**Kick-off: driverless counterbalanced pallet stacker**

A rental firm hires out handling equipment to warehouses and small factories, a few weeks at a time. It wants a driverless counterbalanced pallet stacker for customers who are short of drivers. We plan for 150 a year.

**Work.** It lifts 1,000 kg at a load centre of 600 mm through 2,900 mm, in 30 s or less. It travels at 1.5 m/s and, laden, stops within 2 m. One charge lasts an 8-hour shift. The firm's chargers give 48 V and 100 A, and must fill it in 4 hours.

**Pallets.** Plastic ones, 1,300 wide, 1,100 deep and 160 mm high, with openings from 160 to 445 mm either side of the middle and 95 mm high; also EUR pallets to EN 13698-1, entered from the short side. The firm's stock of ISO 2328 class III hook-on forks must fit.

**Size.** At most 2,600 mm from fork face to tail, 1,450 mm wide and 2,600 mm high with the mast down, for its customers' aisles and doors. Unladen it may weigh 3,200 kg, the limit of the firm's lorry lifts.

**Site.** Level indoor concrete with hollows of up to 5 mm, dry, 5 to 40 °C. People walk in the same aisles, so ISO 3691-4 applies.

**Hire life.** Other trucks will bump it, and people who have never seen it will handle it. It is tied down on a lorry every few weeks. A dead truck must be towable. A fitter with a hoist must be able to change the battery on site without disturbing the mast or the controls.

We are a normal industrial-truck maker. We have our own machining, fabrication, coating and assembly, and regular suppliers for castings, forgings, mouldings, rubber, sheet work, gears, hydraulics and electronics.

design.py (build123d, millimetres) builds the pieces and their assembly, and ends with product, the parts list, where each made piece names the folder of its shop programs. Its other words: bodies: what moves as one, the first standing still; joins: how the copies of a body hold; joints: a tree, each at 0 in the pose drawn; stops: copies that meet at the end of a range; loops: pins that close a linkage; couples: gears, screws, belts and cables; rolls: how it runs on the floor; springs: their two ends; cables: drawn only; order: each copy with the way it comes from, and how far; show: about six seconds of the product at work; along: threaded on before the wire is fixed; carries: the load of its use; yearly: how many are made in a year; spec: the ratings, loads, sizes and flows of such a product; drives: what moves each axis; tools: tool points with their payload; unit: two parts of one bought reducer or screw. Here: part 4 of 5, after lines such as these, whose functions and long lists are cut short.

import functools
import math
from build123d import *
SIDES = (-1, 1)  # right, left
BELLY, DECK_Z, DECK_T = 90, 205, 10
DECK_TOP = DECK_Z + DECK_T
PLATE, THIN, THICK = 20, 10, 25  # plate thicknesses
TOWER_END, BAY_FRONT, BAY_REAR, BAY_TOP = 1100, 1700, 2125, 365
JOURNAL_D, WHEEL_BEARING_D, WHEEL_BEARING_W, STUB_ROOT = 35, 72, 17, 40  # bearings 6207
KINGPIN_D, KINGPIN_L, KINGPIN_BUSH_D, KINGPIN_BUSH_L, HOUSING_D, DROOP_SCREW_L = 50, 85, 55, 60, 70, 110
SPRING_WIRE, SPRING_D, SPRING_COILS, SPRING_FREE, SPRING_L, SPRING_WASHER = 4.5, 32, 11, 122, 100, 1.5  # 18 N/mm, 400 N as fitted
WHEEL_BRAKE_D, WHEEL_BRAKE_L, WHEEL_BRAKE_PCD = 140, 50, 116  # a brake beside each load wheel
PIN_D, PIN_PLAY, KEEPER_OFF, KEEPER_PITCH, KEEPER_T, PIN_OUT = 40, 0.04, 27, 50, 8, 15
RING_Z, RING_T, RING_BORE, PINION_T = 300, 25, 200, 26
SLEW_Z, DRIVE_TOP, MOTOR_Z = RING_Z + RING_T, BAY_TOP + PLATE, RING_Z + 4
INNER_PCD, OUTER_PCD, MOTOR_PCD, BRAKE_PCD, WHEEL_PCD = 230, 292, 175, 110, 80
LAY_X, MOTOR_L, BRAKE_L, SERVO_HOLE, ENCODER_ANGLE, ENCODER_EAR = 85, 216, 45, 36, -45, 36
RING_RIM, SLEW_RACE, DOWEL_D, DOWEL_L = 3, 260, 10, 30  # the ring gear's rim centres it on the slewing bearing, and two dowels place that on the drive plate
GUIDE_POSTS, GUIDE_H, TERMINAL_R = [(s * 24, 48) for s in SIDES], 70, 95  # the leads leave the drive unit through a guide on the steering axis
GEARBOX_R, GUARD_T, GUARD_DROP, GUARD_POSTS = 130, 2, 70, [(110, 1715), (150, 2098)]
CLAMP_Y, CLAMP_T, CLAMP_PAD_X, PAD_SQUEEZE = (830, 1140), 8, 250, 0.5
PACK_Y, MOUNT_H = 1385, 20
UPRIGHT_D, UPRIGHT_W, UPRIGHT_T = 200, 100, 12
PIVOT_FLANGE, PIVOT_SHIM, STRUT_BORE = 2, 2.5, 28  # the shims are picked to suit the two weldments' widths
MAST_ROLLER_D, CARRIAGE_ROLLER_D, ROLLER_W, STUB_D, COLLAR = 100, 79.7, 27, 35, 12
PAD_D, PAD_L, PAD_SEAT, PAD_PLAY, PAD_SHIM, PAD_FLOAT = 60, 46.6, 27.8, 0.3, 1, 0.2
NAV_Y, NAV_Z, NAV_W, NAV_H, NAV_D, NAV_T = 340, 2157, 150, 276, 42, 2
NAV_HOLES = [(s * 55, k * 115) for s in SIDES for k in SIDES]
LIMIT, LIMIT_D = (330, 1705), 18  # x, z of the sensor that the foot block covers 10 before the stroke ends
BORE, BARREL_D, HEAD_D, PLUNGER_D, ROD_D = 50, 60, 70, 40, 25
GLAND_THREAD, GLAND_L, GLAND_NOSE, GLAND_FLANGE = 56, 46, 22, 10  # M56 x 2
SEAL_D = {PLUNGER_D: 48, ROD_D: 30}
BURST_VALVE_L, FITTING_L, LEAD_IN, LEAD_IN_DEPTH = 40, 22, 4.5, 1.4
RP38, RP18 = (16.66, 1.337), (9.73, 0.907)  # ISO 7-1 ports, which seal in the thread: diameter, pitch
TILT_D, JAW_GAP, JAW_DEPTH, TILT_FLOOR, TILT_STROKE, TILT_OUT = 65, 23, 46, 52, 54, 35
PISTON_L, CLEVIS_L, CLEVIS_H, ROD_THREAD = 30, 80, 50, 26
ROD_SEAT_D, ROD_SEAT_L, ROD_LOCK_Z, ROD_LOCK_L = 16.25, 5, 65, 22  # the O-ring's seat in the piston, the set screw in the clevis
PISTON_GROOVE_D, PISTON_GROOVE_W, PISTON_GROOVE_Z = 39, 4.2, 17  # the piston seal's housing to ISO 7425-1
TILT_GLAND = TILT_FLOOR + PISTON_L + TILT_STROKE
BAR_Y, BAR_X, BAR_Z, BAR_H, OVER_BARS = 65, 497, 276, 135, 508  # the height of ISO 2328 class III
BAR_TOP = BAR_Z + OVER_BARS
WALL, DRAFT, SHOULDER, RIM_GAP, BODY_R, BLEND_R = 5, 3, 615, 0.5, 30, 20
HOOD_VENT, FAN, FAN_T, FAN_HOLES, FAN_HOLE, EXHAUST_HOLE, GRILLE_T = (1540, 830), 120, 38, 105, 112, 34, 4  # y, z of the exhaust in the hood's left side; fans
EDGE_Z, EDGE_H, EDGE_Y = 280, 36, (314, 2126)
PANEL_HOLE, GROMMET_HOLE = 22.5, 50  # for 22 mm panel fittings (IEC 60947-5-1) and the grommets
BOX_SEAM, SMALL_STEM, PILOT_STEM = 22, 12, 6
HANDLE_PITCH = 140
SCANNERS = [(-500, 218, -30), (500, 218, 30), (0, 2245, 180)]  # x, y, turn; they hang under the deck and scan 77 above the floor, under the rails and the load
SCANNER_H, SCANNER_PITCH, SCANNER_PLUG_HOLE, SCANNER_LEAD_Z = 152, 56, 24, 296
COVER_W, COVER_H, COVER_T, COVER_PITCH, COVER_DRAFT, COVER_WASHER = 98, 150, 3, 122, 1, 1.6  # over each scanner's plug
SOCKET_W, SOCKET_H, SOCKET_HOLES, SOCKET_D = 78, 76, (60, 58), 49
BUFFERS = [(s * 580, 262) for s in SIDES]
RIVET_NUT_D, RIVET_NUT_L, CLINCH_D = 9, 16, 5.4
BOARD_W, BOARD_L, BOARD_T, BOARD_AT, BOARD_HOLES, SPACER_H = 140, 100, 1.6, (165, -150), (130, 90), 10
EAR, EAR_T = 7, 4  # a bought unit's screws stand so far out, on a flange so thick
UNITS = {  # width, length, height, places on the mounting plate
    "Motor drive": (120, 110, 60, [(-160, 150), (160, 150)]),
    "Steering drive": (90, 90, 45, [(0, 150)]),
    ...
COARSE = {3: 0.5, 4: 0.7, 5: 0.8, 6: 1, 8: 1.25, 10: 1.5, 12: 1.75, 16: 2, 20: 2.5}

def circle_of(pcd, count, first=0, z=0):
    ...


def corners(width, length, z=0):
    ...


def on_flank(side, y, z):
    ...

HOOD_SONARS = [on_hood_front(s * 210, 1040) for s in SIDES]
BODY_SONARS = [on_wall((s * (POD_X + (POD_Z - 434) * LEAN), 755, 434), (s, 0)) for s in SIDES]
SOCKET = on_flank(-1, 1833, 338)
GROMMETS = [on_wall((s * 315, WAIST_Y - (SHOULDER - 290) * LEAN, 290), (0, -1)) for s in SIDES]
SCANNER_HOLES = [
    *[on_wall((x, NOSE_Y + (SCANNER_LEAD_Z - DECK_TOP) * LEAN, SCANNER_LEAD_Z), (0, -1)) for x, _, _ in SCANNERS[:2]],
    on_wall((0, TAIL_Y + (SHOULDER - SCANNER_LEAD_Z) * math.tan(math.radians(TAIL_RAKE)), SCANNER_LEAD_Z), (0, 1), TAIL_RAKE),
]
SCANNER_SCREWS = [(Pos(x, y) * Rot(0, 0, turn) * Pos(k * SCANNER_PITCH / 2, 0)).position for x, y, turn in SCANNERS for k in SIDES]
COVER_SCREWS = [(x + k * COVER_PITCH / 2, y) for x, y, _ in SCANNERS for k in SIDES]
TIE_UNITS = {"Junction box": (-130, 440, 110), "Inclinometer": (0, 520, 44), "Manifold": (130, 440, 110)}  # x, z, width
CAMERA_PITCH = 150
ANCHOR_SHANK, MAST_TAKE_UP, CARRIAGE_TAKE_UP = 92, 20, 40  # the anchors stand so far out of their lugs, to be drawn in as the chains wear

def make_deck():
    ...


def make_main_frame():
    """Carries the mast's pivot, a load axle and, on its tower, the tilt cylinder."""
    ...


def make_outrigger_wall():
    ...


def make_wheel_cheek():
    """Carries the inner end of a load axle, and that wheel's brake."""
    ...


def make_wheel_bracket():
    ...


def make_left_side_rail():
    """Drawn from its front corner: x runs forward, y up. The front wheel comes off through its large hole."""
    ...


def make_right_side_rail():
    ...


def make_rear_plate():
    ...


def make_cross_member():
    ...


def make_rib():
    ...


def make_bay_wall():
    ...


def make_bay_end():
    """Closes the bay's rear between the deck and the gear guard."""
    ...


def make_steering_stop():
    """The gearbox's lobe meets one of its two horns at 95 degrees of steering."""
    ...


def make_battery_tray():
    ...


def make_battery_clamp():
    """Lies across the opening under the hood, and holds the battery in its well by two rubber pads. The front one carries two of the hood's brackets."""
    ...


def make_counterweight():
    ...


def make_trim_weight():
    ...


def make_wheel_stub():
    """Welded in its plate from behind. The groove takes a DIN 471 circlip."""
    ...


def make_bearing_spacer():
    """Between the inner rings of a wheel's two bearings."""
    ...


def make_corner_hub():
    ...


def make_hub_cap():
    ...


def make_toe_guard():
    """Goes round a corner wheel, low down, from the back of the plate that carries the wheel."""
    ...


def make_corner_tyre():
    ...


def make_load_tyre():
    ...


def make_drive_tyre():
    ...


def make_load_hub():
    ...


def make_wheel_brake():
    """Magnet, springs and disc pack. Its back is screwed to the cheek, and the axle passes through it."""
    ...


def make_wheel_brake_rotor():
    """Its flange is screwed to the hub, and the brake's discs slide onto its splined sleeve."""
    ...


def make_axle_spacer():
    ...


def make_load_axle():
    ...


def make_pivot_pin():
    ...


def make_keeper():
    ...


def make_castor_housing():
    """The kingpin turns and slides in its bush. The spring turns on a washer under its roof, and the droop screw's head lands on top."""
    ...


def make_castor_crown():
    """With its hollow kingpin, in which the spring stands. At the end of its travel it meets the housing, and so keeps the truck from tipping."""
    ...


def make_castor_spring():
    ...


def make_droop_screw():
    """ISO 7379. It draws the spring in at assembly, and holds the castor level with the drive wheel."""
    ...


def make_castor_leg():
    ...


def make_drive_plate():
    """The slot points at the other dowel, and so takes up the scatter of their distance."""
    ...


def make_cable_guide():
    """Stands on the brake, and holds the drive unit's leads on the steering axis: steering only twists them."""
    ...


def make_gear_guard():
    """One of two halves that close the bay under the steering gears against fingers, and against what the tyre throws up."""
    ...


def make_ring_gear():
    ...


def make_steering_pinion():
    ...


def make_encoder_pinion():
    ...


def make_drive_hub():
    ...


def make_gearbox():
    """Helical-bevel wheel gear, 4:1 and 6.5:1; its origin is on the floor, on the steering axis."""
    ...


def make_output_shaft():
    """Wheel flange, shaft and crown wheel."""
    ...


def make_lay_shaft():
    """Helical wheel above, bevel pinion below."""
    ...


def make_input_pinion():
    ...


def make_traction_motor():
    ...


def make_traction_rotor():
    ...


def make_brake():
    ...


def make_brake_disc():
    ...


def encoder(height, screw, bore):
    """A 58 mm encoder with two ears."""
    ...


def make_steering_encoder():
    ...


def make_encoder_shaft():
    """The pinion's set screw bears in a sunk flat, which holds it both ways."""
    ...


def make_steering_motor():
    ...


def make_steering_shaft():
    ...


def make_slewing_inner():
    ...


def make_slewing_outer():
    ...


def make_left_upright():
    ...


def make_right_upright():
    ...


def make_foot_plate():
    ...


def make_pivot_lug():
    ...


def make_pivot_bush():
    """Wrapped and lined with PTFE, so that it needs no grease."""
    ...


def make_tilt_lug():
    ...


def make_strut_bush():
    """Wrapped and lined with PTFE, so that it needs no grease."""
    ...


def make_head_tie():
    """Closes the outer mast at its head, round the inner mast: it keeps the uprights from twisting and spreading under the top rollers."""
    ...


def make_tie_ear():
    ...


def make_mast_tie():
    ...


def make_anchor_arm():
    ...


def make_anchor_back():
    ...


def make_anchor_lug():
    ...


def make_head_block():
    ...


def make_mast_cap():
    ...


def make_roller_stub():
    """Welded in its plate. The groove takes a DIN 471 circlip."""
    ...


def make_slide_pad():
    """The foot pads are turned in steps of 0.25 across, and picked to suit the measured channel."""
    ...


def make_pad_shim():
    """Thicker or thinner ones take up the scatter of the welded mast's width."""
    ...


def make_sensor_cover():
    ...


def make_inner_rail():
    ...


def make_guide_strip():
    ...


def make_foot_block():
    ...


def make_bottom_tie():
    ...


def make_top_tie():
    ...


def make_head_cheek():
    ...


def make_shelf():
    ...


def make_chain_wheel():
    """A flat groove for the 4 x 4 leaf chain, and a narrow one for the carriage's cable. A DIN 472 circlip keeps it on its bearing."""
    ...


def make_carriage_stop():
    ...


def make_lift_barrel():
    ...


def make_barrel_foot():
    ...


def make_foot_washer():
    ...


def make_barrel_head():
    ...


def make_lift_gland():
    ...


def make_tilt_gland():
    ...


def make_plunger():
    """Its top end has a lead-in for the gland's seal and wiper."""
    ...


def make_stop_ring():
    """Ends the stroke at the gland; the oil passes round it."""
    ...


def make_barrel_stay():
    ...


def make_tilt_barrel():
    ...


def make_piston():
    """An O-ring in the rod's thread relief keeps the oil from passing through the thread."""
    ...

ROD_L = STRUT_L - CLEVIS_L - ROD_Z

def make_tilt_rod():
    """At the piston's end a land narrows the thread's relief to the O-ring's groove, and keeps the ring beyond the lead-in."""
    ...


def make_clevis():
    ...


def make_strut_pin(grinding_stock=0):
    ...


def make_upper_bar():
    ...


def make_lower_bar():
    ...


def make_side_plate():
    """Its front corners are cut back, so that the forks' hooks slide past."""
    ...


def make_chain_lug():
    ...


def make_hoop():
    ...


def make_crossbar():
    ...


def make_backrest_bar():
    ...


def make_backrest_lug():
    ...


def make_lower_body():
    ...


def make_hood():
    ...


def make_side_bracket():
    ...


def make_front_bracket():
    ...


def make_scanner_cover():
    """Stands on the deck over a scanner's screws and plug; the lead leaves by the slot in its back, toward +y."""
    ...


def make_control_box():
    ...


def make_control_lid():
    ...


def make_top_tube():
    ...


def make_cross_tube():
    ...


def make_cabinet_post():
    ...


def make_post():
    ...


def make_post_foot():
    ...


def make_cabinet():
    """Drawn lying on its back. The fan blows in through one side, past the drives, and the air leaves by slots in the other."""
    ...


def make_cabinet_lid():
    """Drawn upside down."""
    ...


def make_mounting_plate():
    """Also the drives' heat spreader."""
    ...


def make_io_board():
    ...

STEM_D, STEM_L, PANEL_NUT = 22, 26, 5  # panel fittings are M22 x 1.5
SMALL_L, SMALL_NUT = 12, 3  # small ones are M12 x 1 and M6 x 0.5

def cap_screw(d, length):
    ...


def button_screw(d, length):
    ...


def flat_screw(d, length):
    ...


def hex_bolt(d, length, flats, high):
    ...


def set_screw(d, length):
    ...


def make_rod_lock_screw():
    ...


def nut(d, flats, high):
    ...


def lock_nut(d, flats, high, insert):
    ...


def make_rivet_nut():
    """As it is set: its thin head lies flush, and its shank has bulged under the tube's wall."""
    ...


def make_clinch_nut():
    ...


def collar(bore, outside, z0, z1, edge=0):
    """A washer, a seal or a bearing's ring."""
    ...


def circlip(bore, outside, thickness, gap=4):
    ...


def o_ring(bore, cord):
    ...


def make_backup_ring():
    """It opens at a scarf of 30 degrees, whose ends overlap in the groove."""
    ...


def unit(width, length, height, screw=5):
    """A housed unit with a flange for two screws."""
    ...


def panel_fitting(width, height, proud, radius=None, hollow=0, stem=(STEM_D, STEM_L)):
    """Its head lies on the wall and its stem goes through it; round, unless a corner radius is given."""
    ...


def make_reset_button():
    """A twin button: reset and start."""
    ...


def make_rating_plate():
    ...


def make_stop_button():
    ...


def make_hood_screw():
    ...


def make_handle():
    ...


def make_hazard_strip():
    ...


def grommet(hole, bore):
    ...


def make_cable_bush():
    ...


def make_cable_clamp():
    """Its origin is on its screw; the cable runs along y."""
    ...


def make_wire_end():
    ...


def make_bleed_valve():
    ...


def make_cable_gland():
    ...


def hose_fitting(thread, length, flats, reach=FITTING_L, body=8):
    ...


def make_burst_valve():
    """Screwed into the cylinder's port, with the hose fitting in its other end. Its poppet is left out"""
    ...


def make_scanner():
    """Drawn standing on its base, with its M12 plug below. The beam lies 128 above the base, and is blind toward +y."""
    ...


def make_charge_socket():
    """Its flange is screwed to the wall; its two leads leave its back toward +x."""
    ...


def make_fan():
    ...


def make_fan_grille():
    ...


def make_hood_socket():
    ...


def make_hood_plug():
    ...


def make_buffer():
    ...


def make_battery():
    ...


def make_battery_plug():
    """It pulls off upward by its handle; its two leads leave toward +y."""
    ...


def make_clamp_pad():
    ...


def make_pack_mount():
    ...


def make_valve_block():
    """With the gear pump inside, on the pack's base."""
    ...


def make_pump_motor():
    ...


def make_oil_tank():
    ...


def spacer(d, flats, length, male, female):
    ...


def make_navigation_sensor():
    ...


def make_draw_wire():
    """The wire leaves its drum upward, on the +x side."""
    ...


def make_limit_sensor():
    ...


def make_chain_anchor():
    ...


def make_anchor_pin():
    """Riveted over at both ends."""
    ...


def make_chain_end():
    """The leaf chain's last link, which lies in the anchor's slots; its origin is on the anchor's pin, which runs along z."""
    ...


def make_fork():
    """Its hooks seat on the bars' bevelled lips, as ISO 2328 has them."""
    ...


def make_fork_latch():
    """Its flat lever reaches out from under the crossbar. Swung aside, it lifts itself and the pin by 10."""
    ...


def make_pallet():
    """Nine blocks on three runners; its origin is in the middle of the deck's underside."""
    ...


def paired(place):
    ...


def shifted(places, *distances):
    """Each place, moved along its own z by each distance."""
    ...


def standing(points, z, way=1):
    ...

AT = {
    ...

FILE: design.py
    "Hood sonar face": shifted(HOOD_SONARS, 7),
    "Side sonar face": shifted(BODY_SONARS, 7),
    "Charge socket": [SOCKET],
    "Socket screw": [SOCKET * Pos(p) for p in corners(*SOCKET_HOLES, 4)],
    "Socket nut": [SOCKET * Pos(p) * Rot(180, 0, 0) for p in corners(*SOCKET_HOLES, -WALL)],
    "Hazard strip": paired(lambda s: on_flank(s, sum(EDGE_Y) / 2, EDGE_Z)),
    "Grommet": GROMMETS,
    "Scanner grommet": SCANNER_HOLES,
    "Scanner": [Pos(x, y, DECK_Z) * Rot(0, 0, turn) * Rot(0, 180, 0) for x, y, turn in SCANNERS],
    "Scanner screw": standing(SCANNER_SCREWS, DECK_TOP),
    "Scanner cover": [Pos(x, y, DECK_TOP) * Rot(0, 0, 0 if x else 180) for x, y, _ in SCANNERS],
    "Scanner cover washer": standing(COVER_SCREWS, DECK_TOP + COVER_T),
    "Scanner cover screw": standing(COVER_SCREWS, DECK_TOP + COVER_T + COVER_WASHER),
    "Buffer": standing(BUFFERS, DECK_TOP),
}


def placed(name, piece):
    return [place * piece for place in AT[name]]


if __name__ == "__main__":
    assembly = Compound(children=[
        *placed("Deck", make_deck()),  # Deck
        *placed("Main frame", make_main_frame()),  # Main frame
        *placed("Outrigger wall", make_outrigger_wall()),  # Outrigger wall
        *placed("Wheel cheek", make_wheel_cheek()),  # Wheel cheek
        *placed("Wheel bracket", make_wheel_bracket()),  # Wheel bracket
        *placed("Left side rail", make_left_side_rail()),  # Left side rail
        *placed("Right side rail", make_right_side_rail()),  # Right side rail
        *placed("Rear plate", make_rear_plate()),  # Rear plate
        *placed("Cross member", make_cross_member()),  # Cross member
        *placed("Rib", make_rib()),  # Rib
        *placed("Bay wall", make_bay_wall()),  # Bay wall
        *placed("Bay end", make_bay_end()),  # Bay end
        *placed("Steering stop", make_steering_stop()),  # Steering stop
        *placed("Battery tray", make_battery_tray()),  # Battery tray
        *placed("Weld nut", nut(20, 30, 18)),  # Weld nut
        *placed("Counterweight", make_counterweight()),  # Counterweight
        *placed("Trim weight", make_trim_weight()),  # Trim weight
        *placed("Weight washer", collar(21, 37, 0, 3)),  # Weight washer
        *placed("Weight bolt", hex_bolt(20, 380, 30, 12.5)),  # Weight bolt
        *placed("Wheel stub", make_wheel_stub()),  # Wheel stub
        *placed("Wheel bearing inner", collar(JOURNAL_D, 47, 0, WHEEL_BEARING_W)),  # Wheel bearing inner
        *placed("Wheel bearing outer", collar(47.1, WHEEL_BEARING_D, 0, WHEEL_BEARING_W, 0.5)),  # Wheel bearing outer
        *placed("Bearing spacer", make_bearing_spacer()),  # Bearing spacer
        *placed("Wheel circlip", circlip(33, 42, 1.5)),  # Wheel circlip
        *placed("Corner hub", make_corner_hub()),  # Corner hub
        *placed("Corner tyre", make_corner_tyre()),  # Corner tyre
        *placed("Hub cap", make_hub_cap()),  # Hub cap
        *placed("Toe guard", make_toe_guard()),  # Toe guard
        *placed("Castor housing", make_castor_housing()),  # Castor housing
        *placed("Kingpin bush", collar(KINGPIN_D + 0.04, KINGPIN_BUSH_D + 0.05, 0, KINGPIN_BUSH_L, 0.5)),  # Kingpin bush
        *placed("Castor screw", flat_screw(8, 20)),  # Castor screw
        *placed("Castor crown", make_castor_crown()),  # Castor crown
        *placed("Castor spring", make_castor_spring()),  # Castor spring
        *placed("Thrust washer", collar(18, SPRING_D, 0, SPRING_WASHER)),  # Thrust washer
        *placed("Droop screw", make_droop_screw()),  # Droop screw
        *placed("Castor leg", make_castor_leg()),  # Castor leg
        *placed("Load hub", make_load_hub()),  # Load hub
        *placed("Load tyre", make_load_tyre()),  # Load tyre
        *placed("Load bearing inner", collar(40, 52.6, 0, 18)),  # Load bearing inner
        *placed("Load bearing outer", collar(52.7, 80, 0, 18, 0.5)),  # Load bearing outer
        *placed("Axle spacer", make_axle_spacer()),  # Axle spacer
        *placed("Wheel brake", make_wheel_brake()),  # Wheel brake
        *placed("Wheel brake rotor", make_wheel_brake_rotor()),  # Wheel brake rotor
        *placed("Rotor screw", flat_screw(8, 20)),  # Rotor screw
        *placed("Wheel brake screw", cap_screw(10, 35)),  # Wheel brake screw
        *placed("Deck bush", make_cable_bush()),  # Deck bush
        *placed("Load axle", make_load_axle()),  # Load axle
        *placed("Pivot pin", make_pivot_pin()),  # Pivot pin
        *placed("Keeper", make_keeper()),  # Keeper
        *placed("Keeper screw", cap_screw(8, 20)),  # Keeper screw
        *placed("Drive plate", make_drive_plate()),  # Drive plate
        *placed("Slewing dowel", collar(0, DOWEL_D + 0.01, 0, DOWEL_L, 1)),  # Slewing dowel
        *placed("Drive screw", cap_screw(12, 40)),  # Drive screw
        *placed("Guard spacer", spacer(6, 10, GUARD_DROP, 12, 14)),  # Guard spacer
        *placed("Gear guard", make_gear_guard()),  # Gear guard
        *placed("Guard screw", button_screw(6, 12)),  # Guard screw
        *placed("Slewing outer", make_slewing_outer()),  # Slewing outer
        *placed("Slewing inner", make_slewing_inner()),  # Slewing inner
        *placed("Slewing screw", cap_screw(10, 40)),  # Slewing screw
        *placed("Ring gear", make_ring_gear()),  # Ring gear
        *placed("Ring screw", cap_screw(10, 65)),  # Ring screw
        *placed("Gearbox", make_gearbox()),  # Gearbox
        *placed("Input pinion", make_input_pinion()),  # Input pinion
        *placed("Lay shaft", make_lay_shaft()),  # Lay shaft
        *placed("Output shaft", make_output_shaft()),  # Output shaft
        *placed("Output bearing", collar(40.06, 80, 0, 19.8, 0.5)),  # Output bearing
        *placed("Output seal", collar(37.6, 62, 0, 8)),  # Output seal
        *placed("Drive hub", make_drive_hub()),  # Drive hub
        *placed("Drive tyre", make_drive_tyre()),  # Drive tyre
        *placed("Wheel screw", cap_screw(12, 30)),  # Wheel screw
        *placed("Traction motor", make_traction_motor()),  # Traction motor
        *placed("Traction stator", collar(81, 130, 30, 186)),  # Traction stator
        *placed("Traction rotor", make_traction_rotor()),  # Traction rotor
        *placed("Motor screw", cap_screw(8, 25)),  # Motor screw
        *placed("Brake", make_brake()),  # Brake
        *placed("Brake disc", make_brake_disc()),  # Brake disc
        *placed("Brake screw", cap_screw(6, 55)),  # Brake screw
        *placed("Motor encoder", encoder(28, 4, 20.1)),  # Motor encoder
        *placed("Motor encoder screw", cap_screw(4, 12)),  # Motor encoder screw
        *placed("Guide spacer", spacer(6, 10, GUIDE_H, 12, 14)),  # Guide spacer
        *placed("Cable guide", make_cable_guide()),  # Cable guide
        *placed("Guide screw", button_screw(6, 16)),  # Guide screw
        *placed("Guide grommet", grommet(GROMMET_HOLE, 44)),  # Guide grommet
        *placed("Steering motor", make_steering_motor()),  # Steering motor
        *placed("Steering shaft", make_steering_shaft()),  # Steering shaft
        *placed("Servo screw", cap_screw(8, 25)),  # Servo screw
        *placed("Steering pinion", make_steering_pinion()),  # Steering pinion
        *placed("Pinion washer", collar(6.6, 22, 0, 2)),  # Pinion washer
        *placed("Pinion screw", cap_screw(6, 16)),  # Pinion screw
        *placed("Steering encoder", make_steering_encoder()),  # Steering encoder
        *placed("Encoder shaft", make_encoder_shaft()),  # Encoder shaft
        *placed("Encoder screw", cap_screw(5, 16)),  # Encoder screw
        *placed("Encoder pinion", make_encoder_pinion()),  # Encoder pinion
        *placed("Set screw", set_screw(5, 12)),  # Set screw
        *placed("Battery", make_battery()),  # Battery
        *placed("Main plug", make_battery_plug()),  # Main plug
        *placed("Charge plug", make_battery_plug()),  # Charge plug
        *placed("Battery clamp", make_battery_clamp()),  # Battery clamp
        *placed("Clamp pad", make_clamp_pad()),  # Clamp pad
        *placed("Clamp screw", cap_screw(6, 30)),  # Clamp screw
        *placed("Pack mount", make_pack_mount()),  # Pack mount
        *placed("Pack screw", cap_screw(8, 16)),  # Pack screw
        *placed("Valve block", make_valve_block()),  # Valve block
        *placed("Pump motor", make_pump_motor()),  # Pump motor
        *placed("Oil tank", make_oil_tank()),  # Oil tank
        *placed("Top tube", make_top_tube()),  # Top tube
        *placed("Cross tube", make_cross_tube()),  # Cross tube
        *placed("Cabinet post", make_cabinet_post()),  # Cabinet post
        *placed("Post", make_post()),  # Post
        *placed("Post foot", make_post_foot()),  # Post foot
        *placed("Post screw", cap_screw(8, 16)),  # Post screw
        *placed("Rivet nut", make_rivet_nut()),  # Rivet nut
        *placed("Post rivet nut", make_rivet_nut()),  # Post rivet nut
        *placed("Cabinet", make_cabinet()),  # Cabinet
        *placed("Clinch nut", make_clinch_nut()),  # Clinch nut
        *placed("Mounting plate", make_mounting_plate()),  # Mounting plate
        *placed("Cabinet screw", cap_screw(6, 25)),  # Cabinet screw
        *placed("Cable gland", make_cable_gland()),  # Cable gland
        *placed("Gland nut", nut(32, 39, 6)),  # Gland nut
        *placed("Hood socket", make_hood_socket()),  # Hood socket
        *placed("Hood plug", make_hood_plug()),  # Hood plug
        *placed("Fan", make_fan()),  # Fan
        *placed("Fan screw", button_screw(4, 10)),  # Fan screw
        *placed("Fan grille", make_fan_grille()),  # Fan grille
        *placed("Grille screw", button_screw(4, 16)),  # Grille screw
        *placed("Motor drive", unit(*UNITS["Motor drive"][:3])),  # Motor drive
        *placed("Steering drive", unit(*UNITS["Steering drive"][:3])),  # Steering drive
        *placed("Main fuse", unit(*UNITS["Main fuse"][:3])),  # Main fuse
        *placed("Branch fuses", unit(*UNITS["Branch fuses"][:3])),  # Branch fuses
        *placed("Contactor", unit(*UNITS["Contactor"][:3])),  # Contactor
        *placed("Converter", unit(*UNITS["Converter"][:3])),  # Converter
        *placed("Computer", unit(*UNITS["Computer"][:3])),  # Computer
        *placed("Safety controller", unit(*UNITS["Safety controller"][:3])),  # Safety controller
        *placed("Unit screw", cap_screw(5, 10)),  # Unit screw
        *placed("Board spacer", spacer(3, 5.5, SPACER_H, 5, 7)),  # Board spacer
        *placed("IO board", make_io_board()),  # IO board
        *placed("Board screw", cap_screw(3, 6)),  # Board screw
        *placed("Cabinet lid", make_cabinet_lid()),  # Cabinet lid
        *placed("Lid screw", button_screw(4, 8)),  # Lid screw
        *placed("Left upright", make_left_upright()),  # Left upright
        *placed("Right upright", make_right_upright()),  # Right upright
        *placed("Foot plate", make_foot_plate()),  # Foot plate
        *placed("Pivot lug", make_pivot_lug()),  # Pivot lug
        *placed("Pivot bush", make_pivot_bush()),  # Pivot bush
        *placed("Pivot shim", collar(PIN_D + 0.1, 50, 0, PIVOT_SHIM)),  # Pivot shim
        *placed("Tilt lug", make_tilt_lug()),  # Tilt lug
        *placed("Strut bush", make_strut_bush()),  # Strut bush
        *placed("Tie ear", make_tie_ear()),  # Tie ear
        *placed("Mast tie", make_mast_tie()),  # Mast tie
        *placed("Head tie", make_head_tie()),  # Head tie
        *placed("Anchor arm", make_anchor_arm()),  # Anchor arm
        *placed("Anchor back", make_anchor_back()),  # Anchor back
        *placed("Anchor lug", make_anchor_lug()),  # Anchor lug
        *placed("Head block", make_head_block()),  # Head block
        *placed("Mast cap", make_mast_cap()),  # Mast cap
        *placed("Head screw", flat_screw(12, 35)),  # Head screw
        *placed("Roller stub", make_roller_stub()),  # Roller stub
        *placed("Roller circlip", circlip(33, 42, 1.5)),  # Roller circlip
        *placed("Mast roller inner", collar(STUB_D, 48, 0, ROLLER_W)),  # Mast roller inner
        *placed("Mast roller", collar(48.1, MAST_ROLLER_D, 0, ROLLER_W, 2)),  # Mast roller
        *placed("Pad shim", make_pad_shim()),  # Pad shim
        *placed("Slide pad", make_slide_pad()),  # Slide pad
        *placed("Pad sleeve", collar(10.5, 14, 0, PAD_SEAT + PAD_FLOAT)),  # Pad sleeve
        *placed("Pad screw", cap_screw(10, 45)),  # Pad screw
        *placed("Navigation sensor", make_navigation_sensor()),  # Navigation sensor
        *placed("Sensor screw", cap_screw(6, 20)),  # Sensor screw
        *placed("Sensor cover", make_sensor_cover()),  # Sensor cover
        *placed("Cover screw", button_screw(4, 8)),  # Cover screw
        *placed("Junction box", unit(TIE_UNITS["Junction box"][2], 110, 50, 6)),  # Junction box
        *placed("Inclinometer", unit(TIE_UNITS["Inclinometer"][2], 44, 22, 6)),  # Inclinometer
        *placed("Manifold", unit(TIE_UNITS["Manifold"][2], 90, 50, 6)),  # Manifold
        *placed("Tie screw", cap_screw(6, 16)),  # Tie screw
        *placed("Draw wire", make_draw_wire()),  # Draw wire
        *placed("Draw wire screw", cap_screw(6, 16)),  # Draw wire screw
        *placed("Limit sensor", make_limit_sensor()),  # Limit sensor
        *placed("Cable bush", make_cable_bush()),  # Cable bush
        *placed("Cable clamp", make_cable_clamp()),  # Cable clamp
        *placed("Cable clamp screw", cap_screw(6, 25)),  # Cable clamp screw
        *placed("Wire end", make_wire_end()),  # Wire end
        *placed("Lift barrel", make_lift_barrel()),  # Lift barrel
        *placed("Barrel foot", make_barrel_foot()),  # Barrel foot
        *placed("Barrel head", make_barrel_head()),  # Barrel head
        *placed("Bleed valve", make_bleed_valve()),  # Bleed valve
        *placed("Barrel stay", make_barrel_stay()),  # Barrel stay
        *placed("Stay screw", cap_screw(8, 35)),  # Stay screw
        *placed("Foot washer", make_foot_washer()),  # Foot washer
        *placed("Foot screw", cap_screw(12, 25)),  # Foot screw
        *placed("Burst valve", make_burst_valve()),  # Burst valve
        *placed("Lift fitting", hose_fitting(RP38[0], 12, 22)),  # Lift fitting
        *placed("Lift gland", make_lift_gland()),  # Lift gland
        *placed("Gland ring", o_ring(45, 3)),  # Gland ring
        *placed("Backup ring", make_backup_ring()),  # Backup ring
        *placed("Plunger seal", collar(PLUNGER_D - 1.1, SEAL_D[PLUNGER_D], 0, 6)),  # Plunger seal
        *placed("Plunger wiper", collar(PLUNGER_D - 0.8, PLUNGER_D + 8.2, 0, 7)),  # Plunger wiper
        *placed("Plunger", make_plunger()),  # Plunger
        *placed("Stop ring", make_stop_ring()),  # Stop ring
        *placed("Stop ring screw", flat_screw(12, 35)),  # Stop ring screw
        *placed("Plunger screw", cap_screw(12, 45)),  # Plunger screw
        *placed("Inner rail", make_inner_rail()),  # Inner rail
        *placed("Guide strip", make_guide_strip()),  # Guide strip
        *placed("Foot block", make_foot_block()),  # Foot block
        *placed("Bottom tie", make_bottom_tie()),  # Bottom tie
        *placed("Top tie", make_top_tie()),  # Top tie
        *placed("Head cheek", make_head_cheek()),  # Head cheek
        *placed("Shelf", make_shelf()),  # Shelf
        *placed("Chain wheel", make_chain_wheel()),  # Chain wheel
        *placed("Chain bearing inner", collar(STUB_D, 48, 0, ROLLER_W)),  # Chain bearing inner
        *placed("Chain bearing outer", collar(48.1, 72, 0, ROLLER_W, 0.5)),  # Chain bearing outer
        *placed("Chain circlip", circlip(63, 75, 2.5, 14)),  # Chain circlip
        *placed("Carriage stop", make_carriage_stop()),  # Carriage stop
        *placed("Stop screw", cap_screw(12, 80)),  # Stop screw
        *placed("Chain anchor", make_chain_anchor()),  # Chain anchor
        *placed("Anchor pin", make_anchor_pin()),  # Anchor pin
        *placed("Chain end", make_chain_end()),  # Chain end
        *placed("Anchor nut", nut(16, 24, 14.8)),  # Anchor nut
        *placed("Anchor lock nut", nut(16, 24, 8)),  # Anchor lock nut
        *placed("Tilt barrel", make_tilt_barrel()),  # Tilt barrel
        *placed("Tilt gland", make_tilt_gland()),  # Tilt gland
        *placed("Rod seal", collar(ROD_D - 0.8, SEAL_D[ROD_D], 0, 6)),  # Rod seal
        *placed("Rod wiper", collar(ROD_D - 0.8, ROD_D + 8.2, 0, 7)),  # Rod wiper
        *placed("Tilt fitting", hose_fitting(RP18[0], 7, 14, BURST_VALVE_L, BURST_VALVE_L - 14)),  # Tilt fitting
        *placed("Piston", make_piston()),  # Piston
        *placed("Piston ring", collar(PISTON_GROOVE_D - 0.4, BORE + 1, 0.1, PISTON_GROOVE_W - 0.1)),  # Piston ring
        *placed("Tilt rod", make_tilt_rod()),  # Tilt rod
        *placed("Rod ring", o_ring(13, 2)),  # Rod ring
        *placed("Clevis", make_clevis()),  # Clevis
        *placed("Rod lock screw", make_rod_lock_screw()),  # Rod lock screw
        *placed("Strut pin", make_strut_pin()),  # Strut pin
        *placed("Strut circlip", circlip(23.9, 30, 1.2)),  # Strut circlip
        *placed("Upper bar", make_upper_bar()),  # Upper bar
        *placed("Lower bar", make_lower_bar()),  # Lower bar
        *placed("Side plate", make_side_plate()),  # Side plate
        *placed("Chain lug", make_chain_lug()),  # Chain lug
        *placed("Carriage roller inner", collar(STUB_D, 48, 0, ROLLER_W)),  # Carriage roller inner
        *placed("Carriage roller", collar(48.1, CARRIAGE_ROLLER_D, 0, ROLLER_W, 2)),  # Carriage roller
        *placed("Camera", unit(CAMERA_PITCH - 2 * EAR, 36, 32, 6)),  # Camera
        *placed("Camera screw", cap_screw(6, 16)),  # Camera screw
        *placed("Fork", make_fork()),  # Fork
        *placed("Fork latch", make_fork_latch()),  # Fork latch
        *placed("Hoop", make_hoop()),  # Hoop
        *placed("Crossbar", make_crossbar()),  # Crossbar
        *placed("Backrest bar", make_backrest_bar()),  # Backrest bar
        *placed("Backrest lug", make_backrest_lug()),  # Backrest lug
        *placed("Backrest screw", flat_screw(12, 40)),  # Backrest screw
        *placed("Pallet", make_pallet()),  # Pallet
        *placed("Lower body", make_lower_body()),  # Lower body
        *placed("Hood", make_hood()),  # Hood
        *placed("Side bracket", make_side_bracket()),  # Side bracket
        *placed("Front bracket", make_front_bracket()),  # Front bracket
        *placed("Bracket screw", cap_screw(6, 25)),  # Bracket screw
        *placed("Front bracket screw", cap_screw(6, 12)),  # Front bracket screw
        *placed("Bracket nut", nut(8, 13, 6.8)),  # Bracket nut
        *placed("Hood screw", make_hood_screw()),  # Hood screw
        *placed("Handle", make_handle()),  # Handle
        *placed("Handle screw", button_screw(6, 16)),  # Handle screw
        *placed("Control box", make_control_box()),  # Control box
        *placed("Box screw", button_screw(5, 20)),  # Box screw
        *placed("Box nut", lock_nut(5, 8, 4.7, 1.5)),  # Box nut
        *placed("Box insert", collar(4, 5, -8, 0)),  # Box insert
        *placed("Control lid", make_control_lid()),  # Control lid
        *placed("Control lid screw", button_screw(4, 10)),  # Control lid screw
        *placed("Stop button", make_stop_button()),  # Stop button
        *placed("Reset button", make_reset_button()),  # Reset button
        *placed("Mode button", panel_fitting(18, 18, 5, stem=(SMALL_STEM, SMALL_L))),  # Mode button
        *placed("Box vent", panel_fitting(17, 17, 4, stem=(SMALL_STEM, SMALL_L))),  # Box vent
        *placed("Small nut", nut(SMALL_STEM, 15, SMALL_NUT)),  # Small nut
        *placed("Pilot lamp", panel_fitting(10, 10, 3, stem=(PILOT_STEM, SMALL_L))),  # Pilot lamp
        *placed("Pilot nut", nut(PILOT_STEM, 9, SMALL_NUT)),  # Pilot nut
        *placed("Rating plate", make_rating_plate()),  # Rating plate
        *placed("Key switch", panel_fitting(29, 29, 8)),  # Key switch
        *placed("Display", panel_fitting(40, 26, 4, 4)),  # Display
        *placed("Service socket", panel_fitting(44, 30, 28, 5)),  # Service socket
        *placed("Sounder", panel_fitting(40, 40, 8)),  # Sounder
        *placed("Hood sonar", panel_fitting(62, 62, 14, hollow=46)),  # Hood sonar
        *placed("Status lamp", panel_fitting(50, 64, 12, 8)),  # Status lamp
        *placed("Left stop button", make_stop_button()),  # Left stop button
        *placed("Antenna", panel_fitting(100, 100, 12)),  # Antenna
        *placed("Side sonar", panel_fitting(74, 74, 14, hollow=58)),  # Side sonar
        *placed("Marker lamp", panel_fitting(32, 32, 14)),  # Marker lamp
        *placed("Charge socket", make_charge_socket()),  # Charge socket
        *placed("Socket screw", button_screw(5, 20)),  # Socket screw
        *placed("Socket nut", lock_nut(5, 8, 4.7, 1.5)),  # Socket nut
        *placed("Blanking plug", panel_fitting(36, 36, 12)),  # Blanking plug
        *placed("Box fitting nut", nut(STEM_D, 27, PANEL_NUT)),  # Box fitting nut
        *placed("Hood fitting nut", nut(STEM_D, 27, PANEL_NUT)),  # Hood fitting nut
        *placed("Body fitting nut", nut(STEM_D, 27, PANEL_NUT)),  # Body fitting nut
        *placed("Hood sonar face", collar(0, 46, 0, 9, 2)),  # Hood sonar face
        *placed("Side sonar face", collar(0, 58, 0, 9, 2)),  # Side sonar face
        *placed("Hazard strip", make_hazard_strip()),  # Hazard strip
        *placed("Grommet", grommet(GROMMET_HOLE, 44)),  # Grommet
        *placed("Scanner grommet", grommet(PANEL_HOLE, 12)),  # Scanner grommet
        *placed("Scanner", make_scanner()),  # Scanner
        *placed("Scanner screw", cap_screw(6, 20)),  # Scanner screw
        *placed("Scanner cover", make_scanner_cover()),  # Scanner cover
        *placed("Scanner cover washer", collar(6.4, 18, 0, COVER_WASHER)),  # Scanner cover washer
        *placed("Scanner cover screw", button_screw(6, 12)),  # Scanner cover screw
        *placed("Buffer", make_buffer()),  # Buffer
    ])


# ======================================================================== the product


def every(*names):
    return [f"{name}-{k + 1}" for name in names for k in range(len(AT[name]))]


def some(name, *numbers):
    return [f"{name}-{k}" for k in numbers]


def nth(k, *names):
    return [f"{name}-{k}" for name in names]


def made(material, finish, *names, **more):
    return {name: {"folder": name.lower().replace(" ", "_"), "material": material, "finish": finish, **more} for name in names}


def bought(what, finish=None, grams=None, **more):
    return {"bought": what, **({"finish": finish} if finish else {}), **({"grams": grams} if grams else {}), **more}


def thread(male, d, start, end, pitch=None, at=(0, 0)):
    return {"male": male, "d": d, "pitch": pitch or COARSE[d], "from": [at[0], at[1], start], "to": [at[0], at[1], end]}


def tappings(d, points, start, end):
    return [thread(False, d, start, end, at=p) for p in points]


def fitting(what, finish, grams):
    return bought(what, finish, grams, threads=[thread(True, STEM_D, 0, -STEM_L, 1.5)])


BLACK, YELLOW, WHITE, DARK = "#26282e paint", "#f0c020 paint", "#eef0f6 plastic", "#1c1d21 plastic"
S355, S235 = "structural steel S355", "mild steel S235"
GEARBOX, TRACTION = "helical-bevel wheel gearbox 26:1, 350 N m", "traction motor 48 V 2.5 kW 3000 rpm"
PACK_UNIT, SERVO_UNIT = "hydraulic power pack 48 V 3 kW, 9 L/min, 16 MPa, 12 L, with lift, lowering and tilt valves", "servo gearmotor 48 V 400 W, planetary 50:1"
BRAKE_UNIT, WHEEL_BRAKE_UNIT = "spring-applied brake 24 V 30 W, 12 N m, with varistor and release screws", "spring-applied multi-disc wheel brake 24 V 35 W, 180 N m, with varistor and release screws"
BATTERY_UNIT = "LiFePO4 battery 48 V 300 Ah with management board, thermistors, disconnect, 125 A charge fuse and two keyed 320 A plugs with signal contacts"
CHAIN_UNIT, ANGLE_ENCODER = "leaf chain BL544, 58 kN, 121 pitches, riveted to two M16 anchor bolts", "absolute multi-turn safety encoder 58 mm, PL d, CANopen Safety, 24 V"
HOOD_CONNECTOR = "keyed bayonet connector M32, 36 poles and 2 coaxial"
SCREWS = {  # threadlocker goes on every screw of the wheels, the drive unit, the counterweight, the mast and the cylinders, and on the pistons' threads
    "ISO4762 M3x6": ["Board screw"], "ISO4762 M4x12": ["Motor encoder screw"], "ISO4762 M5x10": ["Unit screw"], "ISO4762 M5x16": ["Encoder screw"],
    "ISO4762 M6x12": ["Front bracket screw"], "ISO4762 M6x16": ["Pinion screw", "Tie screw", "Draw wire screw", "Camera screw"],
    "ISO4762 M6x20": ["Sensor screw", "Scanner screw"], "ISO4762 M6x25": ["Bracket screw", "Cable clamp screw", "Cabinet screw"], "ISO4762 M6x30": ["Clamp screw"],
    "ISO4762 M6x55": ["Brake screw"], "ISO4762 M8x16": ["Pack screw", "Post screw"],
    "ISO4762 M8x20": ["Keeper screw"], "ISO4762 M8x25": ["Motor screw", "Servo screw"], "ISO4762 M8x35": ["Stay screw"],
    "ISO4762 M10x35": ["Wheel brake screw"], "ISO4762 M10x40": ["Slewing screw"], "ISO4762 M10x45": ["Pad screw"], "ISO4762 M10x65": ["Ring screw"],
    "ISO4762 M12x25": ["Foot screw"], "ISO4762 M12x30": ["Wheel screw"], "ISO4762 M12x40": ["Drive screw"], "ISO4762 M12x45": ["Plunger screw"], "ISO4762 M12x80": ["Stop screw"],
    "ISO10642 M8x20": ["Castor screw", "Rotor screw"], "ISO10642 M12x35": ["Head screw", "Stop ring screw"], "ISO10642 M12x40": ["Backrest screw"],
    "ISO7380 M4x8": ["Lid screw", "Cover screw"], "ISO7380 M4x10": ["Control lid screw", "Fan screw"], "ISO7380 M4x16": ["Grille screw"],
    "ISO7380 M5x20": ["Box screw", "Socket screw"], "ISO7380 M6x12": ["Guard screw", "Scanner cover screw"], "ISO7380 M6x16": ["Handle screw", "Guide screw"], "ISO4026 M5x12": ["Set screw"],
    "ISO7040 M5": ["Box nut", "Socket nut"], "CLINCH M4": ["Clinch nut"], "ISO4032 M8": ["Bracket nut"], "ISO4032 M16": ["Anchor nut"], "ISO4032 M20": ["Weld nut"], "ISO7089 M20": ["Weight washer"], "INSERT M4x8": ["Box insert"],
    "ISO4035 M16": ["Anchor lock nut"], "ISO2338 10x30": ["Slewing dowel"], "ORING 45x3": ["Gland ring"], "ORING 13x2": ["Rod ring"],
}
BLACK_SCREWS = ("Head screw", "Backrest screw", "Cover screw", "Stop screw", "Stay screw", "Cable clamp screw", "Socket screw", "Guard screw", "Scanner cover screw")
GLAND_MALE = [thread(True, GLAND_THREAD, GLAND_NOSE + 3, GLAND_L - 4, 2)]

PIECES = {
    **made(S355, BLACK, "Deck", "Main frame", "Outrigger wall", "Wheel cheek", "Wheel bracket", "Rear plate", "Cross member", "Rib", "Bay wall", "Bay end", "Steering stop", "Castor crown", "Castor leg"),
    **made(S235, BLACK, "Left side rail", "Right side rail", "Toe guard", "Battery tray", "Castor housing", "Load hub", "Drive hub", "Sensor cover"),
    **made(S355, BLACK, "Left upright", "Right upright", "Foot plate", "Pivot lug", "Tilt lug", "Tie ear", "Mast tie", "Head tie", "Anchor arm", "Anchor back", "Anchor lug", "Head block", "Mast cap"),
    **made(S355, BLACK, "Inner rail", "Guide strip", "Foot block", "Bottom tie", "Top tie", "Head cheek", "Shelf", "Carriage stop", "Upper bar", "Lower bar", "Side plate", "Chain lug"),
    **made(S355, BLACK, "Lift barrel", "Barrel foot", "Barrel stay"),
    **made(S355, BLACK, "Barrel head", threads=[thread(False, GLAND_THREAD, GLAND_L, GLAND_NOSE + 4, 2)]),
    **made(S355, BLACK, "Tilt barrel", threads=[thread(False, GLAND_THREAD, TILT_GLAND + GLAND_L, TILT_GLAND + GLAND_NOSE + 4, 2)]),
    **made(S355, BLACK, "Clevis", threads=[thread(False, 16, CLEVIS_L, JAW_DEPTH)]),
    **made("ductile iron", "blackened steel", "Lift gland", "Tilt gland", threads=GLAND_MALE),
    **made("ductile iron", "steel", "Piston", threads=[thread(False, 16, PISTON_L - ROD_SEAT_L, 0)]),
    **made("hardened shaft steel", "blackened steel", "Plunger"),
    **made("steel C45", "chrome", "Tilt rod", threads=[thread(True, 16, -ROD_THREAD, -4), thread(True, 16, ROD_L + ROD_THREAD, ROD_L + 4)]),
    **made(S355, "steel", "Wheel stub", "Roller stub"),
    **made("alloy steel 42CrMo4", "blackened steel", "Load axle", "Pivot pin", "Strut pin", "Ring gear", "Steering pinion"),
    **made("steel C45", "#6c6f74 paint", "Chain wheel"),
    **made(S235, "zinc steel", "Corner hub", "Bearing spacer", "Axle spacer", "Keeper", "Foot washer", "Battery clamp", "Drive plate", "Cable guide", "Side bracket", "Front bracket"),
    **made(S235, "#5c6068 paint", "Counterweight", "Trim weight", "Top tube", "Cross tube", "Post", "Post foot", "Cabinet post"),
    **made(S235, YELLOW, "Hoop", "Crossbar", "Backrest bar", "Backrest lug"),
    **made("steel DC01", "#c9ccd0 paint", "Cabinet", "Cabinet lid"),
    **made("steel DC01", "zinc steel", "Pad shim", "Gear guard"),
    **made("aluminium 5052-H32", "aluminium", "Mounting plate"),
    **made("aluminium 6061-T6", "aluminium", "Hub cap"),
    **made("phosphor bronze", "bronze", "Stop ring"),
    **made("spring steel", "blackened steel", "Castor spring"),
    **made("TPU", "#1c1d21 rubber", "Corner tyre", "Load tyre", "Drive tyre"),
    **made("PA6", DARK, "Slide pad"),
    **made("steel C45", "blackened steel", "Encoder pinion"),
    **made("ABS", DARK, "Scanner cover"),
    **made("ABS", WHITE, "Lower body", "Hood"),

    **made("ASA", "#d4d8de plastic", "Control box"),
    **made("ABS", "#d4d8de plastic", "Control lid"),
    **made("FR4", "green", "IO board"),
    **{name: bought(size, "blackened steel" if name in BLACK_SCREWS else None) for size, names in SCREWS.items() for name in names},
    "Wheel circlip": bought("circlip DIN 471 35x1.5", "blackened steel", 4, flexible=True, material="spring steel"),
    "Wheel bearing inner": bought("ball bearing 6207-2RS 35x72x17", "steel", 100),
    "Wheel bearing outer": bought("ball bearing 6207-2RS 35x72x17", "steel", 190),
    "Kingpin bush": bought("wrapped PTFE-lined bush ISO 3547 50x55x60", "bronze", 185),
    "Thrust washer": bought("PTFE-lined thrust washer ISO 6525 18x32x1.5", "bronze", 6),
    "Droop screw": bought("shoulder screw ISO 7379 12x110, M10", "blackened steel", 120, threads=[thread(True, 10, 0, -16)]),
    "Wheel brake": bought(WHEEL_BRAKE_UNIT, "zinc steel", 4600, threads=tappings(10, circle_of(WHEEL_BRAKE_PCD, 3), 0, 20)),
    "Wheel brake rotor": bought(WHEEL_BRAKE_UNIT, "blackened steel", 900),
    "Pivot bush": bought("wrapped PTFE-lined flanged bush ISO 3547 40x44x26", "bronze", 60),
    "Pivot shim": bought("support washer DIN 988 40x50x2.5", "steel", 14),
    "Strut bush": bought("wrapped PTFE-lined bush ISO 3547 25x28x20", "bronze", 19),
    "Strut circlip": bought("circlip DIN 471 25x1.2", "blackened steel", 2, flexible=True, material="spring steel"),
    "Roller circlip": bought("circlip DIN 471 35x1.5", "blackened steel", 4, flexible=True, material="spring steel"),
    "Chain circlip": bought("circlip DIN 472 72x2.5", "blackened steel", 18, flexible=True, material="spring steel"),
    "Load bearing inner": bought("ball bearing 6208-2RS 40x80x18", "steel", 130),
    "Load bearing outer": bought("ball bearing 6208-2RS 40x80x18", "steel", 240),
    "Chain bearing inner": bought("double-row ball bearing 3207-2RS 35x72x27", "steel", 160),
    "Chain bearing outer": bought("double-row ball bearing 3207-2RS 35x72x27", "steel", 280),
    "Mast roller inner": bought("mast roller bearing 35x100x27", "steel", 180),
    "Mast roller": bought("mast roller bearing 35x100x27", "#77797d paint", 1100),
    "Carriage roller inner": bought("mast roller bearing 35x79.7x27", "steel", 180),
    "Carriage roller": bought("mast roller bearing 35x79.7x27", "steel", 520),
    "Slewing inner": bought("four-point slewing bearing 200x320x40, sealed", "steel", 5200),
    "Slewing outer": bought("four-point slewing bearing 200x320x40, sealed", "steel", 6800, threads=tappings(10, circle_of(OUTER_PCD, 8, 22.5), BAY_TOP - SLEW_Z, BAY_TOP - SLEW_Z - 24)),
    "Gearbox": bought(GEARBOX, "#3b4a5a paint", 27000, threads=tappings(10, circle_of(INNER_PCD, 8), RING_Z, RING_Z - 20) + tappings(8, circle_of(MOTOR_PCD, 4, 45), MOTOR_Z, MOTOR_Z - 18)),
    "Input pinion": bought(GEARBOX, "steel", 180),
    "Lay shaft": bought(GEARBOX, "steel", 1800),
    "Output shaft": bought(GEARBOX, "steel", 3700, threads=tappings(12, circle_of(WHEEL_PCD, 5), 20, 38)),
    "Output bearing": bought(GEARBOX, "steel", 430),
    "Output seal": bought(GEARBOX, "black rubber", 25),
    "Traction motor": bought(TRACTION, "aluminium", 5500, threads=tappings(6, circle_of(BRAKE_PCD, 3, 90), MOTOR_L, MOTOR_L - 14)),
    "Traction stator": bought(TRACTION, "copper", 8500),
    "Traction rotor": bought(TRACTION, "steel", 5800),
    "Brake": bought(BRAKE_UNIT, "zinc steel", 3200, threads=tappings(4, [(0, k * ENCODER_EAR) for k in SIDES], BRAKE_L, BRAKE_L - 10) + tappings(6, GUIDE_POSTS, BRAKE_L, BRAKE_L - 14)),
    "Brake disc": bought(BRAKE_UNIT, "blackened steel", 300),
    "Motor encoder": bought("bearingless safety encoder 58 mm, PL d, two channels, 1024 lines", DARK, 150),
    "Steering motor": bought(SERVO_UNIT, "#b02a22 paint", 4600),
    "Steering shaft": bought(SERVO_UNIT, "steel", 300, threads=[thread(False, 6, RING_Z + 1.5 - DRIVE_TOP, RING_Z + 19 - DRIVE_TOP)]),
    "Weight bolt": bought("hexagon bolt ISO 4014 M20x380 8.8", "zinc steel", 990, threads=[thread(True, 20, -315, -380)]),
    "Scanner cover washer": bought("washer ISO 7093 M6", "blackened steel", 3),
    "Pinion washer": bought("washer ISO 7094 M6", "zinc steel", 5),
    "Guard spacer": bought("hex spacer M6x70, male-female", "zinc steel", 47, threads=[thread(True, 6, 0, -12), thread(False, 6, GUARD_DROP, GUARD_DROP - 14)]),
    "Guide spacer": bought("hex spacer M6x70, male-female", "zinc steel", 47, threads=[thread(True, 6, 0, -12), thread(False, 6, GUIDE_H, GUIDE_H - 14)]),
    **{name: bought("knurled rivet nut M6, thin head", "zinc steel", 4, set=True, threads=[thread(False, 6, -7, -RIVET_NUT_L)]) for name in ("Rivet nut", "Post rivet nut")},
    "Pad sleeve": bought("compression limiter M10, 14x28", "zinc steel", 15),
    "Steering encoder": bought(ANGLE_ENCODER, "aluminium", 350),
    "Encoder shaft": bought(ANGLE_ENCODER, "steel", 60),
    "Battery": bought(BATTERY_UNIT, "#2f6b45 paint", 200000),
    "Main plug": bought(BATTERY_UNIT, DARK, 350),
    "Charge plug": bought(BATTERY_UNIT, "#b0281e plastic", 350),
    "Clamp pad": bought("rubber buffer 40x50 with M8 stud", "black rubber", 95, material="rubber NR", threads=[thread(True, 8, 0, -CLAMP_T)]),
    "Pack mount": bought("anti-vibration mount 30x20 M8", "#202020 paint", 45, threads=[thread(True, 8, 0, -DECK_T), thread(False, 8, MOUNT_H, MOUNT_H - 11)]),
    "Valve block": bought(PACK_UNIT, "aluminium", 12000),
    "Pump motor": bought(PACK_UNIT, "#24262b paint", 17000),
    "Oil tank": bought(PACK_UNIT, "#e4e0cf plastic", 10500),
    "Cable gland": bought("multi-cable gland M32x1.5", DARK, 30, threads=[thread(True, 32, 0, -10, 1.5)]),
    "Gland nut": bought("lock nut M32x1.5", DARK, 6, threads=[thread(False, 32, 0, 6, 1.5)]),
    "Hood socket": bought(HOOD_CONNECTOR, "aluminium", 70, threads=[thread(True, 32, 0, -10, 1.5)]),
    "Hood plug": bought(HOOD_CONNECTOR, DARK, 110),
    "Fan": bought("fan 24 V 7 W, 120 mm, 180 m3/h, with guard", DARK, 310, threads=tappings(4, corners(FAN_HOLES, FAN_HOLES), 0, 12)),
    "Fan grille": bought("grille for a 120 mm fan", WHITE, 30),
    "Motor drive": bought("motor controller 48 V 200 A, CAN, safe torque off, logic supply with precharge", "#30343a plastic", 1400),
    "Steering drive": bought("servo controller 48 V 30 A, CAN, safe torque off, logic supply with precharge", "#30343a plastic", 500),
    "Main fuse": bought("fuse 160 A 80 V in its holder", "#a8382c plastic", 150),
    "Branch fuses": bought("four-way fuse box 80 V with separate ways, 2 A, 5 A, 10 A and 30 A", "#a8382c plastic", 90),
    "Contactor": bought("contactor 48 V 200 A, 24 V coil, mirror contact", DARK, 480),
    "Converter": bought("DC-DC converter 48 V to 24 V 15 A", "aluminium", 600),
    "Computer": bought("vehicle computer 24 V 25 W with radio and Ethernet switch", "#4a5058 paint", 1300),
    "Safety controller": bought("two-channel safety controller 24 V with speed and position monitor and three 2 A brake outputs", "#f0c020 plastic", 400),
    "Board spacer": bought("hex spacer M3x10, male-female", "brass", 2, threads=[thread(True, 3, 0, -5), thread(False, 3, SPACER_H, SPACER_H - 7)]),
    "Navigation sensor": bought("navigation camera for rack markers 24 V 10 W, Ethernet", "#30323a plastic", 1500, threads=tappings(4, NAV_HOLES, NAV_D - NAV_T, NAV_D - NAV_T - 10)),
    "Junction box": bought("sensor junction box 24 V, 8 x M12", DARK, 400),
    "Inclinometer": bought("inclinometer 24 V, CANopen", DARK, 90),
    "Manifold": bought("hydraulic manifold with load-holding valves and lowering regulator", "blackened steel", 3200),
    "Draw wire": bought("draw-wire safety encoder 5 m, PL d, CANopen Safety, 24 V", DARK, 700),
    "Wire end": bought("draw wire's end fitting M6", "zinc steel", 9, threads=[thread(True, 6, 0, -9)]),
    "Cable clamp": bought("cable clamp for 8 mm, M6", DARK, 8),
    **{name: bought("push-in grommet for a 14 mm hole", "black rubber", 2, material="rubber EPDM") for name in ("Cable bush", "Deck bush")},
    "Limit sensor": bought("inductive limit sensor M18x1, 5 mm flush, 24 V", "blackened steel", 50, threads=[thread(True, LIMIT_D, 0, 0.5 - UPRIGHT_T, 1)]),
    "Camera": bought("3D pallet camera with load sensor, 24 V 8 W, Ethernet", DARK, 300),
    "Burst valve": bought("hose-burst valve R3/8, shuts at 12 L/min", "zinc steel", 110, threads=[thread(True, RP38[0], 0, -12, RP38[1]), thread(False, RP38[0], BURST_VALVE_L, BURST_VALVE_L - 14, RP38[1])]),
    "Lift fitting": bought("hose fitting R3/8", "zinc steel", 70, threads=[thread(True, RP38[0], 0, -12, RP38[1])]),
    "Tilt fitting": bought("hose-burst valve R1/8 with hose end, shuts at 4 L/min", "blackened steel", 40, threads=[thread(True, RP18[0], 0, -7, RP18[1])]),
    "Rod lock screw": bought("brass-tipped set screw M6x16", "blackened steel", 3, threads=[thread(True, 6, 0, -16)]),
    "Bleed valve": bought("bleed valve R1/8", "blackened steel", 12, threads=[thread(True, RP18[0], 0, -7, RP18[1])]),
    "Backup ring": bought("scarf-cut back-up ring 45.2x50x1.4", WHITE, 1, flexible=True, material="PTFE"),
    "Piston ring": bought("double-acting piston seal ISO 7425-1 50x39x4.2, 25 MPa, with its energiser", "black rubber", 4, material="rubber PU"),
    "Plunger seal": bought("rod seal 40x48x6", "black rubber", 4, material="rubber NBR"),
    "Plunger wiper": bought("wiper 40x48x7", "black rubber", 5, material="rubber NBR"),
    "Rod seal": bought("rod seal 25x30x6", "black rubber", 3, material="rubber NBR"),
    "Rod wiper": bought("wiper 25x33x7", "black rubber", 3, material="rubber NBR"),
    "Chain anchor": bought(CHAIN_UNIT, "blackened steel", 340, threads=[thread(True, 16, 20, -ANCHOR_SHANK)]),
    "Anchor pin": bought(CHAIN_UNIT, "blackened steel", 8),
    "Chain end": bought(CHAIN_UNIT, "blackened steel", 60),
    "Fork": bought("forged fork 120x40x1200, ISO 2328 class III", "#34363c paint", 60000, threads=[thread(False, 16, BAR_TOP + 21, BAR_TOP, 1.5, (0, BAR_Y + PLATE / 2))]),
    "Fork latch": bought("cam-action index plunger M16x1.5 with side lever, 10 stroke", "blackened steel", 70, threads=[thread(True, 16, 0, -19, 1.5)]),
    "Pallet": bought("plastic pallet 1300x1100x160", "#fab628 plastic", 26000, prop=True, material="HDPE"),
    "Hood screw": bought("knob screw M8x16, 36 across", DARK, 18, threads=[thread(True, 8, 0, -16)]),
    "Handle": bought("ledge handle 178 long, M6", "#33353a plastic", 110, threads=tappings(6, [(k * HANDLE_PITCH / 2, 0) for k in SIDES], 0, 14)),
    "Stop button": fitting("emergency stop button 22 mm, two contacts", "#c0202a plastic", 50),
    "Left stop button": fitting("emergency stop button 22 mm, two contacts", "#c0202a plastic", 50),
    "Reset button": fitting("twin push button 22 mm", "#e8862a plastic", 25),
    "Mode button": bought("push button 12 mm", "#b4b8be plastic", 6, threads=[thread(True, SMALL_STEM, 0, -SMALL_L, 1)]),
    "Box vent": bought("breather plug M12x1", "#8c9098 plastic", 2, threads=[thread(True, SMALL_STEM, 0, -SMALL_L, 1)]),
    "Small nut": bought("panel nut M12x1", "zinc steel", 2, threads=[thread(False, SMALL_STEM, 0, SMALL_NUT, 1)]),
    "Pilot lamp": bought("LED pilot lamp 6 mm, 24 V 0.2 W", "#6c7078 plastic", 3, threads=[thread(True, PILOT_STEM, 0, -SMALL_L, 0.5)]),
    "Pilot nut": bought("panel nut M6x0.5", "zinc steel", 1, threads=[thread(False, PILOT_STEM, 0, SMALL_NUT, 0.5)]),
    "Rating plate": bought("self-adhesive aluminium rating plate 150x46", "aluminium", 19),
    "Key switch": fitting("key switch 22 mm", "#b4b8be plastic", 40),
    "Display": fitting("charge indicator 22 mm, 24 V", DARK, 20),
    "Service socket": fitting("service pendant socket 22 mm", DARK, 40),
    "Sounder": fitting("sounder 22 mm, 24 V", DARK, 25),
    "Hood sonar": fitting("ultrasonic sensor 62 mm, 24 V", DARK, 60),
    "Hood sonar face": bought("ultrasonic sensor 62 mm, 24 V", WHITE, 15),
    "Side sonar": fitting("ultrasonic sensor 74 mm, 24 V", DARK, 75),
    "Side sonar face": bought("ultrasonic sensor 74 mm, 24 V", WHITE, 22),
    "Status lamp": fitting("LED status lamp 24 V 2 W", "#1c6fd0 plastic", 45),
    "Antenna": fitting("low-profile radio antenna", DARK, 110),
    "Marker lamp": fitting("LED marker lamp 24 V 0.5 W", DARK, 20),
    "Charge socket": bought("keyed flange socket 48 V 125 A with flap and pilot contact, for two 25 mm2 leads", DARK, 260),
    "Blanking plug": fitting("blanking plug 22 mm", DARK, 15),
    **{name: bought("panel nut M22x1.5", DARK, 3, threads=[thread(False, STEM_D, 0, PANEL_NUT, 1.5)]) for name in ("Box fitting nut", "Hood fitting nut", "Body fitting nut")},
    "Hazard strip": bought("self-adhesive rubbing strip 36x6", "#e2a626 plastic", 420),
    **{name: bought("grommet for a 50 mm hole", "black rubber", 10, material="rubber EPDM") for name in ("Grommet", "Guide grommet")},
    "Scanner grommet": bought("slit grommet for a 22.5 mm hole", "black rubber", 3, material="rubber EPDM"),
    "Scanner": bought("safety laser scanner 24 V 7 W, 275 degrees, with contour data and M12 plug", DARK, 1200, threads=tappings(6, [(k * SCANNER_PITCH / 2, 0) for k in SIDES], 0, 14)),
    "Buffer": bought("corner buffer with M8 stud", DARK, 130, threads=[thread(True, 8, 0, -DECK_T)]),
}

HAND = {1: "right", 2: "left"}
CORNERS = {1: "right front wheel", 2: "left front wheel", 3: "right rear wheel", 4: "left rear wheel"}
ROLLERS = {f"{name.lower()} {k}": (f"{name}-{k}", AT[name][k - 1]) for name in ("Mast roller", "Carriage roller") for k in range(1, 5)}
ANCHOR_PARTS = ("Chain anchor", "Anchor pin", "Chain end")
two = lambda k: (2 * k - 1, 2 * k)  # the numbers of the kth pair
four = lambda k: range(4 * k - 3, 4 * k + 1)
bearings = lambda name, *numbers: [copy for k in numbers for copy in nth(k, f"{name} inner", f"{name} outer")]

BODIES = {
    "chassis": every("Deck"),
    "drive unit": [
        *every("Gearbox", "Output bearing", "Output seal", "Ring gear", "Slewing inner", "Ring screw", "Traction motor", "Traction stator", "Motor screw", "Brake", "Brake screw"),
        *every("Motor encoder", "Motor encoder screw", "Guide spacer", "Cable guide", "Guide screw", "Guide grommet"),
    ],
    "drive wheel": every("Output shaft", "Drive hub", "Drive tyre", "Wheel screw"),
    "lay shaft": every("Lay shaft"),
    "traction rotor": every("Traction rotor", "Input pinion", "Brake disc"),
    "steering pinion": every("Steering shaft", "Steering pinion", "Pinion washer", "Pinion screw"),
    "encoder pinion": every("Encoder shaft", "Encoder pinion", "Set screw"),
    **{f"{hand} load wheel": nth(k, "Load hub", "Load tyre", "Wheel brake rotor") + some("Load bearing outer", *two(k)) + some("Rotor screw", *four(k)) for k, hand in HAND.items()},
    **{name: nth(k, "Corner hub", "Corner tyre", "Hub cap") + some("Wheel bearing outer", *two(k)) for k, name in CORNERS.items()},
    **{
        f"{hand} castor": nth(k, "Castor crown", "Castor leg", "Castor spring", "Droop screw") + nth(k + 2, "Wheel stub", "Toe guard", "Bearing spacer", "Wheel circlip") + some("Wheel bearing inner", *two(k + 2))
        for k, hand in HAND.items()
    },
    "outer mast": [
        *every("Left upright", "Right upright", "Foot plate", "Pivot lug", "Pivot bush", "Tilt lug", "Tie ear", "Mast tie", "Head tie", "Anchor arm", "Anchor back", "Anchor lug", "Head block", "Mast cap", "Head screw"),
        *every("Navigation sensor", "Sensor screw", "Sensor cover", "Cover screw", *TIE_UNITS, "Tie screw", "Draw wire", "Draw wire screw", "Limit sensor", "Cable bush"),
        *every("Lift barrel", "Barrel foot", "Barrel head", "Bleed valve", "Barrel stay", "Stay screw", "Foot washer", "Foot screw", "Burst valve", "Lift fitting", "Lift gland", "Plunger seal", "Plunger wiper"),
        *[copy for k in (1, 2) for copy in nth(k, "Strut bush", "Roller stub", "Roller circlip", "Mast roller inner", "Gland ring", "Backup ring", *ANCHOR_PARTS, "Anchor lock nut")],
        *[copy for k in range(1, 5) for copy in nth(k, "Pad shim", "Slide pad", "Pad sleeve", "Pad screw", "Anchor nut")],
        *nth(1, "Cable clamp", "Cable clamp screw"),
    ],
    "inner mast": [
        *every("Inner rail", "Guide strip", "Foot block", "Bottom tie", "Top tie", "Head cheek", "Shelf", "Chain bearing inner", "Carriage stop", "Stop screw", "Plunger", "Stop ring", "Stop ring screw", "Plunger screw"),
        *[copy for k in (3, 4, 9, 10) for copy in nth(k, "Roller stub", "Roller circlip")],
        *some("Mast roller inner", 3, 4), *[copy for k in (5, 6) for copy in nth(k, "Pad shim", "Slide pad", "Pad sleeve", "Pad screw")],
    ],
    "carriage": [
        *every("Upper bar", "Lower bar", "Side plate", "Chain lug", "Carriage roller inner", "Camera", "Camera screw", "Fork", "Fork latch", "Hoop", "Crossbar", "Backrest bar", "Backrest lug", "Backrest screw", "Pallet"),
        *[copy for k in range(5, 9) for copy in nth(k, "Roller stub", "Roller circlip", "Anchor nut")],
        *[copy for k in range(7, 11) for copy in nth(k, "Pad shim", "Slide pad", "Pad sleeve", "Pad screw")],
        *[copy for k in (3, 4) for copy in nth(k, *ANCHOR_PARTS, "Anchor lock nut")], *nth(2, "Cable clamp", "Cable clamp screw"), *every("Wire end"),
    ],
    **{name: [copy] for name, (copy, _) in ROLLERS.items()},
    **{f"{hand} chain wheel": nth(k, "Chain wheel", "Chain bearing outer", "Chain circlip") for k, hand in HAND.items()},
    **{f"{hand} tilt barrel": nth(k, "Tilt barrel", "Tilt gland", "Rod seal", "Rod wiper", "Strut pin", "Strut circlip") + nth(k + 2, "Gland ring", "Backup ring") + some("Tilt fitting", *two(k)) for k, hand in HAND.items()},
    **{f"{hand} tilt rod": nth(k, "Tilt rod", "Piston", "Piston ring", "Rod ring", "Clevis", "Rod lock screw") + nth(k + 2, "Strut pin", "Strut circlip") for k, hand in HAND.items()},
}


def joined(how, first, *others):
    return [[first, other, how] for other in others]
